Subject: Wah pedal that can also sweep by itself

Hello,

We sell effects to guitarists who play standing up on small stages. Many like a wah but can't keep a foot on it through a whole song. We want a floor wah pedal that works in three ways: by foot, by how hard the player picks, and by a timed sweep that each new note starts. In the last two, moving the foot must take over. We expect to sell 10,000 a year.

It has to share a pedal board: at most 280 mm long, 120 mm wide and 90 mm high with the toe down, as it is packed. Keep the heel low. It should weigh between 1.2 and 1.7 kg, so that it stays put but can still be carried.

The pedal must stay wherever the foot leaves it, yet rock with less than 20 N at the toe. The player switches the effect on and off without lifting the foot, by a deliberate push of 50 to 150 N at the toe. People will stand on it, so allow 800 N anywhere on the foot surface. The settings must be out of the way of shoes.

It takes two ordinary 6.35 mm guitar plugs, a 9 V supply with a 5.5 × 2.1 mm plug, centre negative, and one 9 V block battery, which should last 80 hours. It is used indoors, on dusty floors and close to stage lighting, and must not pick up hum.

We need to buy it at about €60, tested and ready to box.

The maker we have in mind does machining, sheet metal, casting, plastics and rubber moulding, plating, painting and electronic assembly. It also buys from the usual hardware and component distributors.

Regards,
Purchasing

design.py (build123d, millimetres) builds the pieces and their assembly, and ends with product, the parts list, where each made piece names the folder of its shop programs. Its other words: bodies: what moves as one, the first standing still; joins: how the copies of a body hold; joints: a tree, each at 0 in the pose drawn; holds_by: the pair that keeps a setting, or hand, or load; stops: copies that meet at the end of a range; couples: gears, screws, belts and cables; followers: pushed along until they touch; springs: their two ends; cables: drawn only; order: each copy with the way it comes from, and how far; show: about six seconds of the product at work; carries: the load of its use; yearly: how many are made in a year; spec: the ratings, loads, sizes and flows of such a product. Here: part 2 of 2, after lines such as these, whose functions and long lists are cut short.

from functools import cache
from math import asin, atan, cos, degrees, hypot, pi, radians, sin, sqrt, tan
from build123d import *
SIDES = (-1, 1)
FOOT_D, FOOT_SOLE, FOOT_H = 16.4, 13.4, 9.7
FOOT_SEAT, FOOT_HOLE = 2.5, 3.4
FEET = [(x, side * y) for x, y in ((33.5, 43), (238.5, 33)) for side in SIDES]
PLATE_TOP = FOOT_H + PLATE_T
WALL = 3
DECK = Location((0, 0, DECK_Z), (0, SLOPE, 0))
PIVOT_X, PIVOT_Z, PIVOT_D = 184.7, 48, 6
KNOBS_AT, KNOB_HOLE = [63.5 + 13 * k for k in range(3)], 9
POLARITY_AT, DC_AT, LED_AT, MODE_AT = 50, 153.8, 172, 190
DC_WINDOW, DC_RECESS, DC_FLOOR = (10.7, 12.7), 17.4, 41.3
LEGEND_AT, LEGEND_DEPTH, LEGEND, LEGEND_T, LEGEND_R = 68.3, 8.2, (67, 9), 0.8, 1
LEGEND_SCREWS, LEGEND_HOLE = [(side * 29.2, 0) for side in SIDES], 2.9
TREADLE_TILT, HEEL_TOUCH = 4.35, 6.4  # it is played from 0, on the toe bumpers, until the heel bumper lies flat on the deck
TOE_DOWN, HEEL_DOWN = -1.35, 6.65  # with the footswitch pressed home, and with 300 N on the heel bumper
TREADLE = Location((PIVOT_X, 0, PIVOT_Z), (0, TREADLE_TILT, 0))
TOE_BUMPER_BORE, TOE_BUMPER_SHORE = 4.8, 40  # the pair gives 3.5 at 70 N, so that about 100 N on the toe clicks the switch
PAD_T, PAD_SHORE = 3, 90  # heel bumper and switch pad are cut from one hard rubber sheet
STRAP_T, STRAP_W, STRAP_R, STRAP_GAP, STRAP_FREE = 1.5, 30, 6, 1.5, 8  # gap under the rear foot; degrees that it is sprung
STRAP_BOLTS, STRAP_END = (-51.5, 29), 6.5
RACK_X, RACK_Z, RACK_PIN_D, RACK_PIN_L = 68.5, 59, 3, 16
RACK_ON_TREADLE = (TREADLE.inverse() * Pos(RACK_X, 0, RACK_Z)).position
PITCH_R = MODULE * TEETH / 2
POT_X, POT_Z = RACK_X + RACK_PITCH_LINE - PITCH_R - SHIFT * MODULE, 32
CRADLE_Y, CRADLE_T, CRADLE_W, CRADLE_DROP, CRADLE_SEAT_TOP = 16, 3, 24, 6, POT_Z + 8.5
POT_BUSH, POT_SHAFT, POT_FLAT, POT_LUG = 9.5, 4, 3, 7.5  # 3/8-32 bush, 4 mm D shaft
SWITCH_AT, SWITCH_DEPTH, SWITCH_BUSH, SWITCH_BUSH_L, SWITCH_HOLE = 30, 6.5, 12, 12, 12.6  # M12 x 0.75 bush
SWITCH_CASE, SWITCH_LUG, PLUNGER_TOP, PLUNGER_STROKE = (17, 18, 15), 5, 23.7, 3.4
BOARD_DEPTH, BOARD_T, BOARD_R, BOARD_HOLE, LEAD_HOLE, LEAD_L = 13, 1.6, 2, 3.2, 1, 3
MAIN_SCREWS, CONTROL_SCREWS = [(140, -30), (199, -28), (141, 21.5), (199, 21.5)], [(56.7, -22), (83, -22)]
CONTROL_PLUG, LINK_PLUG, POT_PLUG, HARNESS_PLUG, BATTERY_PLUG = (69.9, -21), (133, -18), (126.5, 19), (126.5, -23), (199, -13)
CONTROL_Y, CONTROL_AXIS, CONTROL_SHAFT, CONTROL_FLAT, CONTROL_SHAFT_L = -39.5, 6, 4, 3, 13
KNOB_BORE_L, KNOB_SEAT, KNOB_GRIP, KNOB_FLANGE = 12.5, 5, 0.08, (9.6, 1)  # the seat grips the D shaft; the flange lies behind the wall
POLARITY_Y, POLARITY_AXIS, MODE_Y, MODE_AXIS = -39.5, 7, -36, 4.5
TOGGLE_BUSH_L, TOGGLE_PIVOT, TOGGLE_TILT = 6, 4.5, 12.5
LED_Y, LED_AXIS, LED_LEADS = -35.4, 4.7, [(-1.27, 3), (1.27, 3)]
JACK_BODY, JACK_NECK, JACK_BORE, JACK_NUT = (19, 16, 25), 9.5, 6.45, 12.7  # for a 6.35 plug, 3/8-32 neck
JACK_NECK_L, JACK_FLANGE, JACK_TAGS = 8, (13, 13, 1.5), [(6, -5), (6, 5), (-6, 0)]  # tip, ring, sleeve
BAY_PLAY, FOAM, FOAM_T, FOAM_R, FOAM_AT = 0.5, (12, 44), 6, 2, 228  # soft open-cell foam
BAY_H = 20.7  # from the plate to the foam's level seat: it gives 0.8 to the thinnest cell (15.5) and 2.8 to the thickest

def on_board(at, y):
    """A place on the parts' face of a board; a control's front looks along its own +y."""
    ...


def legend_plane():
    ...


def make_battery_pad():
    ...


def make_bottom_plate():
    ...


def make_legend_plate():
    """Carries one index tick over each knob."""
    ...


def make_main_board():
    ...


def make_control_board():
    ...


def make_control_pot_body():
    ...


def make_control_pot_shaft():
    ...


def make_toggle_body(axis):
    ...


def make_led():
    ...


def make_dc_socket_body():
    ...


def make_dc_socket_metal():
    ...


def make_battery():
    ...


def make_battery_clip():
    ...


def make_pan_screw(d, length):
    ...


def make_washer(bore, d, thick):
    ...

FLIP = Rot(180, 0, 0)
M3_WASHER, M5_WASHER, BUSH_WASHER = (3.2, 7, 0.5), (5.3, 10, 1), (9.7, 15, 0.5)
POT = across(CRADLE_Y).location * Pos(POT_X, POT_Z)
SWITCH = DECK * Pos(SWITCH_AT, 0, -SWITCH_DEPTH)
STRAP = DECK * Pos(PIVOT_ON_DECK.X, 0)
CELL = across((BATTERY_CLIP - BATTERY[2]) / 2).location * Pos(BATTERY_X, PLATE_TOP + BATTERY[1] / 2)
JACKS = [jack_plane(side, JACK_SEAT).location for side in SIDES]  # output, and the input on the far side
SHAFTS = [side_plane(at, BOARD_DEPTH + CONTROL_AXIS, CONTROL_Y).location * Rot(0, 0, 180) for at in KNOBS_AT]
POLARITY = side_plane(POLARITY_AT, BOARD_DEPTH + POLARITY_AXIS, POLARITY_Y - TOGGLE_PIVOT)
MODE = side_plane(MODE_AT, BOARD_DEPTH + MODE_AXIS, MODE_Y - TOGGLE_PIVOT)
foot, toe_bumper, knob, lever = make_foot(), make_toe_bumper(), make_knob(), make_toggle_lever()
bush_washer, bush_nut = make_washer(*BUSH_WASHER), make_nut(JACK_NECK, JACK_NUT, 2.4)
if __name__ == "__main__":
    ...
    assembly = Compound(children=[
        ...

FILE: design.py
        *[at * Pos(0, 0, WALL + BUSH_WASHER[2]) * bush_nut for at in JACKS],  # Bush nut
        POT * Pos(0, 0, CRADLE_T) * bush_washer,  # Bush washer-3
        POT * Pos(0, 0, CRADLE_T + BUSH_WASHER[2]) * bush_nut,  # Bush nut-3
        on_board(0, 0) * Pos(0, 0, -BOARD_T) * make_main_board(),  # Main board-1

        on_board(0, 0) * Pos(0, 0, -BOARD_T) * make_control_board(),  # Control board-1
        *[on_board(at, y) * make_pan_screw(3, 8) for at, y in MAIN_SCREWS + CONTROL_SCREWS],  # Board screw
        on_board(DC_AT, -DC_FLOOR) * make_dc_socket_body(),  # DC socket body-1
        on_board(DC_AT, -DC_FLOOR) * make_dc_socket_metal(),  # DC socket metal-1
        on_board(LED_AT, LED_Y) * make_led(),  # LED-1
        on_board(MODE_AT, MODE_Y) * make_toggle_body(MODE_AXIS),  # Mode toggle body-1
        MODE.location * Rot(0, -TOGGLE_TILT, 0) * lever,  # Mode toggle lever-1
        on_board(POLARITY_AT, POLARITY_Y) * make_toggle_body(POLARITY_AXIS),  # Polarity toggle body-1
        POLARITY.location * Rot(0, -TOGGLE_TILT, 0) * lever,  # Polarity toggle lever-1
        *[on_board(at, CONTROL_Y) * make_control_pot_body() for at in KNOBS_AT],  # Control pot body
        *[at * make_control_pot_shaft() for at in SHAFTS],  # Control pot shaft
        *[at * Pos(0, 0, CONTROL_SHAFT_L - KNOB_BORE_L) * knob for at in SHAFTS],  # Knob
        legend_plane().location * make_legend_plate(),  # Legend plate-1
        *[legend_plane().location * Pos(x, y, LEGEND_T) * make_pan_screw(2.5, 4) for x, y in LEGEND_SCREWS],  # Legend screw
        Pos(FOAM_AT, 0, PLATE_TOP + BAY_H - FOAM_T) * make_battery_pad(),  # Battery pad-1
        CELL * make_battery(),  # Battery-1
        CELL * make_battery_clip(),  # Battery clip-1
        Pos(0, 0, FOOT_H) * make_bottom_plate(),  # Bottom plate-1
        *[Pos(x, y) * foot for x, y in FEET],  # Foot
        *[Pos(x, y, FOOT_H - FOOT_SEAT) * FLIP * make_washer(*M3_WASHER) for x, y in FEET],  # Foot washer
        *[Pos(x, y, FOOT_H - FOOT_SEAT - M3_WASHER[2]) * FLIP * make_pan_screw(3, 10) for x, y in FEET],  # Foot screw
    ])


def made(folder, material, finish, **more):
    return {"folder": folder, "material": material, "finish": finish, **more}


def bought(name, material, finish, grams, **more):
    return {"bought": name, "material": material, "finish": finish, "grams": grams, **more}


def thread(male, d, pitch, end, start=0):
    return [{"male": male, "d": d, "pitch": pitch, "from": [0, 0, start], "to": [0, 0, end]}]


def copies(name, *numbers):
    return [f"{name}-{n}" for n in numbers]


def point(place, *local):
    return list((place * Pos(*local)).position)


def pot_turn(lift):
    """Degrees that the pinion turns as the toe lifts: the rack's run past it, less the rack's own swing."""
    def run_and_swing(angle):
        pin = (TREADLE * Rot(0, angle, 0) * Pos(RACK_ON_TREADLE)).position - Vector(POT_X, 0, POT_Z)
        run = sqrt(pin.length**2 - (RACK_X - POT_X) ** 2)
        return degrees(run / PITCH_R - atan(pin.X / pin.Z) + atan((RACK_X - POT_X) / run))
    return run_and_swing(lift) - run_and_swing(0)


def wire(colour, *points, d=1.2):
    """A cable of the harness, through points in the base."""
    ways = [Vector(points[min(k + 1, len(points) - 1)]) - Vector(points[max(k - 1, 0)]) for k in range(len(points))]
    return {"d": d, "finish": f"{colour} plastic", "through": [["frame", list(at), list(way.normalized())] for at, way in zip(points, ways)]}


def switch_lug(pole, row):
    """Poles: -1 output, 0 lamp, 1 input. Rows: -1 bypass, 0 common, 1 effect."""
    return point(SWITCH, row * SWITCH_LUG, pole * SWITCH_LUG, -SWITCH_CASE[2] - 4)


def jack_tag(jack, tag):
    return point(JACKS[jack], *JACK_TAGS[tag], -JACK_BODY[2] - 6)


def plug(at, way=0):
    """The two last points of a wire that runs into a board's plug, way pitches from its middle."""
    return [point(on_board(at[0], at[1] + 2 * way), 0, 0, high) for high in (8, 0)]


def trunk(lane):
    """From the footswitch past the rack to the gap between the jacks."""
    return [(46, 11 + lane, 15), (76, 11 + lane, 15), (98, lane, 15)]


WAH_POT = "wah potentiometer 24 mm, 100k log, 200 deg track, 300 deg turn, D shaft 4 with clip groove, 3/8 in bush"
CONTROL_POT = "right-angle PCB potentiometer 9 mm, 100k linear, D shaft 4"
FOOTSWITCH = "latching footswitch 3PDT, M12, 3.4 mm travel, 2 A 250 V, plunger to bear 800 N pressed home"
JACK = "stereo panel jack socket for a 6.35 mm plug, 3/8-32 neck 8 long, case 19 x 16 x 25"
DC_SOCKET = "board-mounted DC power socket, 2.1 pin, with break contact, 24 V 2.5 A"
MODE_TOGGLE = "sub-miniature right-angle toggle switch, SPDT on-off-on, 0.4 VA"
POLARITY_TOGGLE = "sub-miniature right-angle toggle switch, SPDT on-on, raised, 0.4 VA"
CELL_NAME = "9 V block battery 6LR61 with snap connector, 0.55 Ah"
Y, DECK_UP, DECK_DOWN = [0, 1, 0], list(Plane(DECK).z_dir), list(-Plane(DECK).z_dir)
TREADLE_UP, TREADLE_DOWN = list(Plane(TREADLE).z_dir), list(-Plane(TREADLE).z_dir)
KNOB_JOINTS = ["attack", "sensitivity", "transition"]
RATIO = pot_turn(HEEL_DOWN) / HEEL_DOWN
POT_MIDDLE = RATIO * HEEL_TOUCH / 2  # the track is centred on the playing range; the switching stroke runs on past its end

product = {
    "name": "Semi-automatic wah pedal",
    "yearly": 10000,
    "pieces": {
        "Base": made("base", "aluminium A380", "#38292f paint"),
        "Treadle": made("treadle", "zinc", "chrome"),
        "Tread": made("tread", "rubber", "black rubber"),
        "Pivot pin": made("pivot_pin", "stainless steel 420", "stainless steel"),
        "Toe bumper": made("toe_bumper", "rubber NR", f"black rubber, {TOE_BUMPER_SHORE} Shore A"),
        "Heel bumper": made("heel_bumper", "rubber NBR", f"black rubber, {PAD_SHORE} Shore A"),
        "Switch pad": made("switch_pad", "rubber NBR", f"black rubber, {PAD_SHORE} Shore A"),
        "Friction strap": made("friction_strap", "spring steel", "blackened steel"),
        "Friction shoe": made("friction_shoe", "PA6-GF30", "black plastic"),
        "Rack": made("rack", "acetal (POM)", "black plastic"),
        "Pinion": made("pinion", "PA6", "black plastic"),
        "Knob": made("knob", "PA6", "black plastic"),
        "Legend plate": made("legend_plate", "brass C260", "#d2cca0 brass"),
        "Main board": made("main_board", "FR4", "green plastic"),
        "Control board": made("control_board", "FR4", "green plastic"),
        "Battery pad": made("battery_pad", "foam", "black foam"),
        "Bottom plate": made("bottom_plate", "galvanised steel DX51D", "black paint"),
        "Foot": made("foot", "rubber", "black rubber"),
        "Rack pin": bought("slotted spring pin ISO 8752 3 x 16, heavy duty, 6.32 kN", "spring steel", "oiled spring steel", 0.53, flexible=True),
        "Pinion clip": {"bought": "DIN6799 3.2"},
        "Strap bolt": {"bought": "ISO4017 M4x12", "finish": "blackened steel"},
        "Drag bolt": bought("carriage bolt M5 x 16, DIN 603, class 4.6, zinc plated", "zinc steel", "blackened steel", 3.9, threads=thread(True, 5, 0.8, -16, -4.3)),
        "Drag washer": {"bought": "ISO7089 M5"},
        "Drag nut": {"bought": "ISO7040 M5"},
        "Strap nut": {"bought": "ISO10511 M4"},
        "Guide washer": {"bought": "ISO7089 M3"},
        "Guide screw": {"bought": "ISO7045 M3x10"},  # all pan screws carry a nylon locking patch
        "Board screw": {"bought": "ISO7045 M3x8"},
        "Legend screw": {"bought": "ISO7045 M2.5x4", "finish": "nickel"},
        "Foot screw": {"bought": "ISO7045 M3x10"},
        "Foot washer": {"bought": "ISO7089 M3"},
        "Rack guide": bought("nylon P-clip 10 mm, 10 wide, M4", "PA6", "white plastic", 0.85, flexible=True),  # its hole is wide on the M3 screw, to set the mesh
        "Treadle pot body": bought(WAH_POT, "zinc steel", "zinc steel", 22, threads=thread(True, POT_BUSH, 0.794, 8)),
        "Treadle pot shaft": bought(WAH_POT, "steel", "steel", 2.2),
        "Bush nut": bought("thin panel nut 3/8-32, hexagon 12.7, 2.4 thick, brass", "brass", "nickel", 1.4, threads=thread(False, JACK_NECK, 0.794, 2.4)),
        "Bush washer": bought("panel washer 9.7 x 15 x 0.5", "steel", "nickel", 0.4),
        "Footswitch body": bought(FOOTSWITCH, "steel and phenolic", "nickel", 16, threads=thread(True, SWITCH_BUSH, 0.75, SWITCH_BUSH_L)),
        "Footswitch plunger": bought(FOOTSWITCH, "brass", "nickel", 6),
        "Footswitch nut": bought("thin panel nut M12x0.75, hexagon 14, 2 thick, brass", "brass", "nickel", 1.1, threads=thread(False, SWITCH_BUSH, 0.75, 2)),
        "Jack body": bought(JACK, "PA6 with brass tags", "black plastic", 4.8),
        "Jack neck": bought(JACK, "brass", "nickel", 2.3, threads=thread(True, JACK_NECK, 0.794, JACK_NECK_L)),
        "DC socket body": bought(DC_SOCKET, "PBT", "black plastic", 1.2),
        "DC socket metal": bought(DC_SOCKET, "brass", "nickel", 0.4),
        "LED": bought("red LED, milky 5 mm lens, bent leads, 2 V 20 mA", "epoxy", "#d8d8d8 plastic", 0.3),
        "Mode toggle body": bought(MODE_TOGGLE, "brass and nylon", "nickel", 1.5),
        "Mode toggle lever": bought(MODE_TOGGLE, "brass", "chrome", 0.4),

        "Polarity toggle body": bought(POLARITY_TOGGLE, "brass and nylon", "nickel", 1.5),
        "Polarity toggle lever": bought(POLARITY_TOGGLE, "brass", "chrome", 0.4),
        "Control pot body": bought(CONTROL_POT, "zinc steel", "zinc steel", 2.5),
        "Control pot shaft": bought(CONTROL_POT, "aluminium", "aluminium", 0.5),
        "Battery": bought(CELL_NAME, "steel case with cells", "printed grey", 46),
        "Battery clip": bought(CELL_NAME, "PVC", "black plastic", 2.4),
    },

    "bodies": {
        "frame": ["Base-1"],
        "treadle": ["Treadle-1", "Tread-1", "Pivot pin-1", "Rack pin-1", "Toe bumper-1", "Toe bumper-2", "Heel bumper-1", "Switch pad-1"],
        "rack": ["Rack-1"],
        "pinion": ["Pinion-1", "Treadle pot shaft-1", "Pinion clip-1"],
        "plunger": ["Footswitch plunger-1"],
        "polarity": ["Polarity toggle lever-1"],
        "mode": ["Mode toggle lever-1"],
        **{name: [f"Knob-{n}", f"Control pot shaft-{n}"] for n, name in enumerate(KNOB_JOINTS, 1)},
    },
    "joins": [
        ["Pivot pin-1", "Treadle-1", "press"], ["Rack pin-1", "Treadle-1", "press"], ["Pinion-1", "Treadle pot shaft-1", "press"],
        *[[pad, "Treadle-1", "glue"] for pad in ("Tread-1", "Switch pad-1", "Heel bumper-1")], ["Battery pad-1", "Base-1", "glue"],
        *[[bumper, "Treadle-1", "press"] for bumper in copies("Toe bumper", 1, 2)],
        *[[f"Knob-{n}", f"Control pot shaft-{n}", "press"] for n in (1, 2, 3)],
        ["Battery clip-1", "Battery-1", "press"],  # its studs snap on and off by hand
        ["DC socket metal-1", "DC socket body-1", "press"], *[[f"Jack body-{n}", f"Jack neck-{n}", "press"] for n in (1, 2)],  # joined as sold
        *[[part, "Main board-1", "solder"] for part in ("DC socket metal-1", "LED-1", "Mode toggle body-1")],
        *[[part, "Control board-1", "solder"] for part in ("Polarity toggle body-1", *copies("Control pot body", 1, 2, 3))],
    ],
    "joints": [
        {"name": "treadle", "type": "hinge", "on": "frame", "moves": "treadle", "at": [PIVOT_X, 0, PIVOT_Z], "axis": Y, "range": [TOE_DOWN, HEEL_DOWN], "holds_by": ["Friction shoe-1", "Pivot pin-1"]},
        {"name": "rack", "type": "hinge", "on": "treadle", "moves": "rack", "at": [RACK_X, 0, RACK_Z], "axis": Y, "range": [-6, 3]},  # pinion and guide, not the pin, limit its swing
        {"name": "pot", "type": "hinge", "on": "frame", "moves": "pinion", "at": [POT_X, 0, POT_Z], "axis": [0, -1, 0], "range": [POT_MIDDLE - 150, POT_MIDDLE + 150]},
        {"name": "footswitch", "type": "slide", "on": "frame", "moves": "plunger", "at": point(SWITCH, 0, 0, SWITCH_BUSH_L), "axis": DECK_UP, "range": [-PLUNGER_STROKE, 0]},
        *[{"name": name, "type": "hinge", "on": "frame", "moves": name, "at": list(at.origin), "axis": DECK_UP, "range": [0, 2 * TOGGLE_TILT]} for name, at in (("polarity", POLARITY), ("mode", MODE))],  # mode also rests halfway
        *[{"name": name, "type": "hinge", "on": "frame", "moves": name, "at": list(at.position), "axis": Y, "range": [-150, 150]} for name, at in zip(KNOB_JOINTS, SHAFTS)],
    ],
    "couples": [{"follows": "pot", "drive": "treadle", "ratio": RATIO, "between": ["Pinion-1", "Rack-1"]}],
    "followers": [{"joint": "footswitch", "between": ["Footswitch plunger-1", "Switch pad-1"], "toward": 1},
                  {"joint": "rack", "between": ["Rack-1", "Rack guide-1"], "toward": -1}],  # the teeth press it against the guide
    "stops": [{"joint": "treadle", "at": TOE_DOWN, "between": ["Switch pad-1", "Footswitch plunger-1"]},  # the plunger is home; from 0 to here the toe bumpers are squeezed by a third
              {"joint": "treadle", "at": HEEL_DOWN, "between": ["Heel bumper-1", "Base-1"]}],
    "springs": [{"copy": "Friction strap-1", "from": ["frame", point(STRAP, STRAP_BOLTS[0], 0, 0)], "to": ["frame", point(STRAP, STRAP_BOLTS[1], 0, STRAP_GAP)]}],  # its crown presses the shoe
    "cables": [
        wire("green", switch_lug(1, 0), *trunk(3), jack_tag(1, 0)),
        wire("brown", switch_lug(-1, 0), *trunk(-3), jack_tag(0, 0)),
        wire("white", switch_lug(1, -1), point(SWITCH, -SWITCH_LUG, 0, -SWITCH_CASE[2] - 8), switch_lug(-1, -1)),
        *[wire(colour, switch_lug(*lug), *trunk(1.8 - 1.2 * n), (120, -4 - 1.2 * n, 14), *plug(HARNESS_PLUG, n - 3)) for n, (colour, lug) in enumerate((("yellow", (1, 1)), ("blue", (-1, 1)), ("orange", (0, 1)), ("black", (0, 0))))],
        *[wire(colour, jack_tag(*tag), (120, -1 - 1.2 * n, 18), *plug(HARNESS_PLUG, n + 1)) for n, (colour, tag) in enumerate((("grey", (1, 1)), ("black", (1, 2)), ("black", (0, 2))))],
        *[wire(colour, point(POT, 22, k * POT_LUG, -3.9), (96, 4 + k, 35), (120, 4 + k, 30), (123, 12 + k, 21), *plug(POT_PLUG, k)) for k, colour in ((-1, "black"), (0, "yellow"), (1, "red"))],  # black is the heel's end of the track
        *[wire(colour, point(CELL, -13, 1.2 * k, 3), (214, -19, 15 + k), (212, 16, 15 + k), (206, 16, 15 + k), (204, -6, 15 + k), *plug(BATTERY_PLUG, k / 2), d=1.4) for k, colour in ((-1, "red"), (1, "black"))],  # a loop of slack lets the battery out
        wire("grey", *plug(CONTROL_PLUG)[::-1], (92, -10, 20), (104, -4, 21), (122, -4, 21), *plug(LINK_PLUG), d=3.5),  # nine cores drawn as one, and no plug housings
    ],
    "order": [
        {"put": ["Base-1"]},
        {"group": "footswitch", "steps": [{"put": ["Footswitch body-1", "Footswitch plunger-1"]}, {"put": ["Footswitch nut-1"], "from": DECK_UP, "travel": 25}]},
        {"put": ["@footswitch"], "from": DECK_DOWN, "travel": 65},
        {"put": ["Footswitch nut-2"], "from": DECK_UP, "travel": 25},
        {"group": "strap", "steps": [{"put": ["Friction strap-1"]}, {"put": ["Friction shoe-1"], "from": DECK_DOWN, "travel": 20}]},
        {"put": ["@strap"], "from": DECK_UP, "travel": 25},  # a short slave pin holds the shoe until the pivot pin drives it out
        {"put": ["Strap bolt-1", "Drag bolt-1"], "from": DECK_UP, "travel": 30},
        {"put": ["Strap nut-1", "Battery pad-1"], "from": DECK_DOWN, "travel": 35},
        {"group": "treadle", "steps": [
            {"put": ["Treadle-1"]},
            {"put": ["Rack-1"], "from": TREADLE_DOWN, "travel": 25},
            {"put": ["Rack pin-1"], "path": [[0, RACK_PIN_L + 1, 0], [0, 0, -20]]},
            {"put": ["Tread-1"], "from": TREADLE_UP, "travel": 10},
            {"put": ["Toe bumper-1", "Toe bumper-2", "Heel bumper-1", "Switch pad-1"], "from": TREADLE_DOWN, "travel": 25}]},
        {"put": ["@treadle"], "from": [0, 0, 1], "travel": 45},
        {"put": ["Pivot pin-1"], "from": [0, -1, 0], "travel": 80},  # with a forked shim in each side play, until its shoulder meets the far boss
        {"put": ["Drag washer-1"], "from": DECK_DOWN, "travel": 35},
        {"put": ["Drag nut-1"], "from": DECK_DOWN, "travel": 35},  # sets the drag, with one socket from inside
        {"group": "control board", "steps": [
            {"put": ["Control board-1"]},
            {"put": ["Polarity toggle body-1", "Polarity toggle lever-1"], "from": DECK_DOWN, "travel": 10},
            *[{"put": [f"Control pot body-{n}", f"Control pot shaft-{n}"], "from": DECK_DOWN, "travel": 10} for n in (1, 2, 3)],
            {"put": copies("Knob", 1, 2, 3), "from": [0, -1, 0], "travel": 15}]},
        {"put": ["@control board"], "path": [[0, 12.3, 0], [0, 0, -35]]},
        {"group": "pot", "steps": [{"put": ["Treadle pot body-1", "Treadle pot shaft-1"]}, {"put": ["Bush washer-3"], "from": [0, -1, 0], "travel": 25}, {"put": ["Bush nut-3"], "from": [0, -1, 0], "travel": 25}]},
        {"put": ["@pot"], "path": [[0, 0, -40]]},  # its nut is tightened after meshing, with treadle and pot in the middle of the playing range
        {"put": ["Pinion-1"], "path": [[0, -11, 0], [0, 0, -35]]},
        {"put": ["Pinion clip-1"], "from": [0, 0, -1], "travel": 30},
        {"put": ["Rack guide-1"], "from": [0, 0, -1], "travel": 35},
        {"put": ["Guide washer-1"], "from": [0, 0, -1], "travel": 35},
        {"put": ["Guide screw-1"], "from": [0, 0, -1], "travel": 40},
        {"group": "main board", "steps": [
            {"put": ["Main board-1"]},
            *[{"put": parts, "from": DECK_DOWN, "travel": 10} for parts in (["DC socket body-1", "DC socket metal-1"], ["LED-1"], ["Mode toggle body-1", "Mode toggle lever-1"])]]},
        {"put": ["@main board"], "path": [[0, 8.5, 0], [0, 0, -35]]},
        {"put": copies("Board screw", *range(1, 7)), "from": DECK_DOWN, "travel": 35},
        *[step for n, side in enumerate(SIDES, 1) for step in (
            {"put": [f"Jack body-{n}", f"Jack neck-{n}"], "path": [[0, -9 * side, 0], [0, 0, -30]]},
            {"put": [f"Bush washer-{n}"], "from": [0, side, 0], "travel": 15},
            {"put": [f"Bush nut-{n}"], "from": [0, side, 0], "travel": 15})],
        {"put": ["Legend plate-1"], "from": list(legend_plane().z_dir), "travel": 15},
        {"put": copies("Legend screw", 1, 2), "from": list(legend_plane().z_dir), "travel": 15},
        {"put": ["Battery-1", "Battery clip-1"], "from": [0, 0, -1], "travel": 25},
        *[{"put": parts, "from": [0, 0, -1], "travel": 20} for parts in (["Bottom plate-1"], *[copies(name, 1, 2, 3, 4) for name in ("Foot", "Foot washer", "Foot screw")])],
    ],
    "show": [
        {"move": {"treadle": TOE_DOWN}, "seconds": 0.5}, {"light": True, "seconds": 0.3},
        *[{"move": {"treadle": angle}, "seconds": 0.8} for angle in (HEEL_DOWN, 0, HEEL_DOWN, 0)],
        {"move": {"mode": 2 * TOGGLE_TILT, "polarity": 2 * TOGGLE_TILT}, "seconds": 0.6},
        {"move": dict(zip(KNOB_JOINTS, (-90, 120, 60))), "seconds": 1.2},
    ],
    "carries": [{"on": ["Tread-1"], "newtons": 800}],
    "spec": {"size": [254, 106, 77], "grams": 1400, "volts": 9, "watts": 0.04,
             "work": [{"drive": "treadle", "by": "foot", "out": "pot", "travel": 180, "newtons": 20}],
             "loads": [{"joint": "treadle", "newtons": 800}]},
}
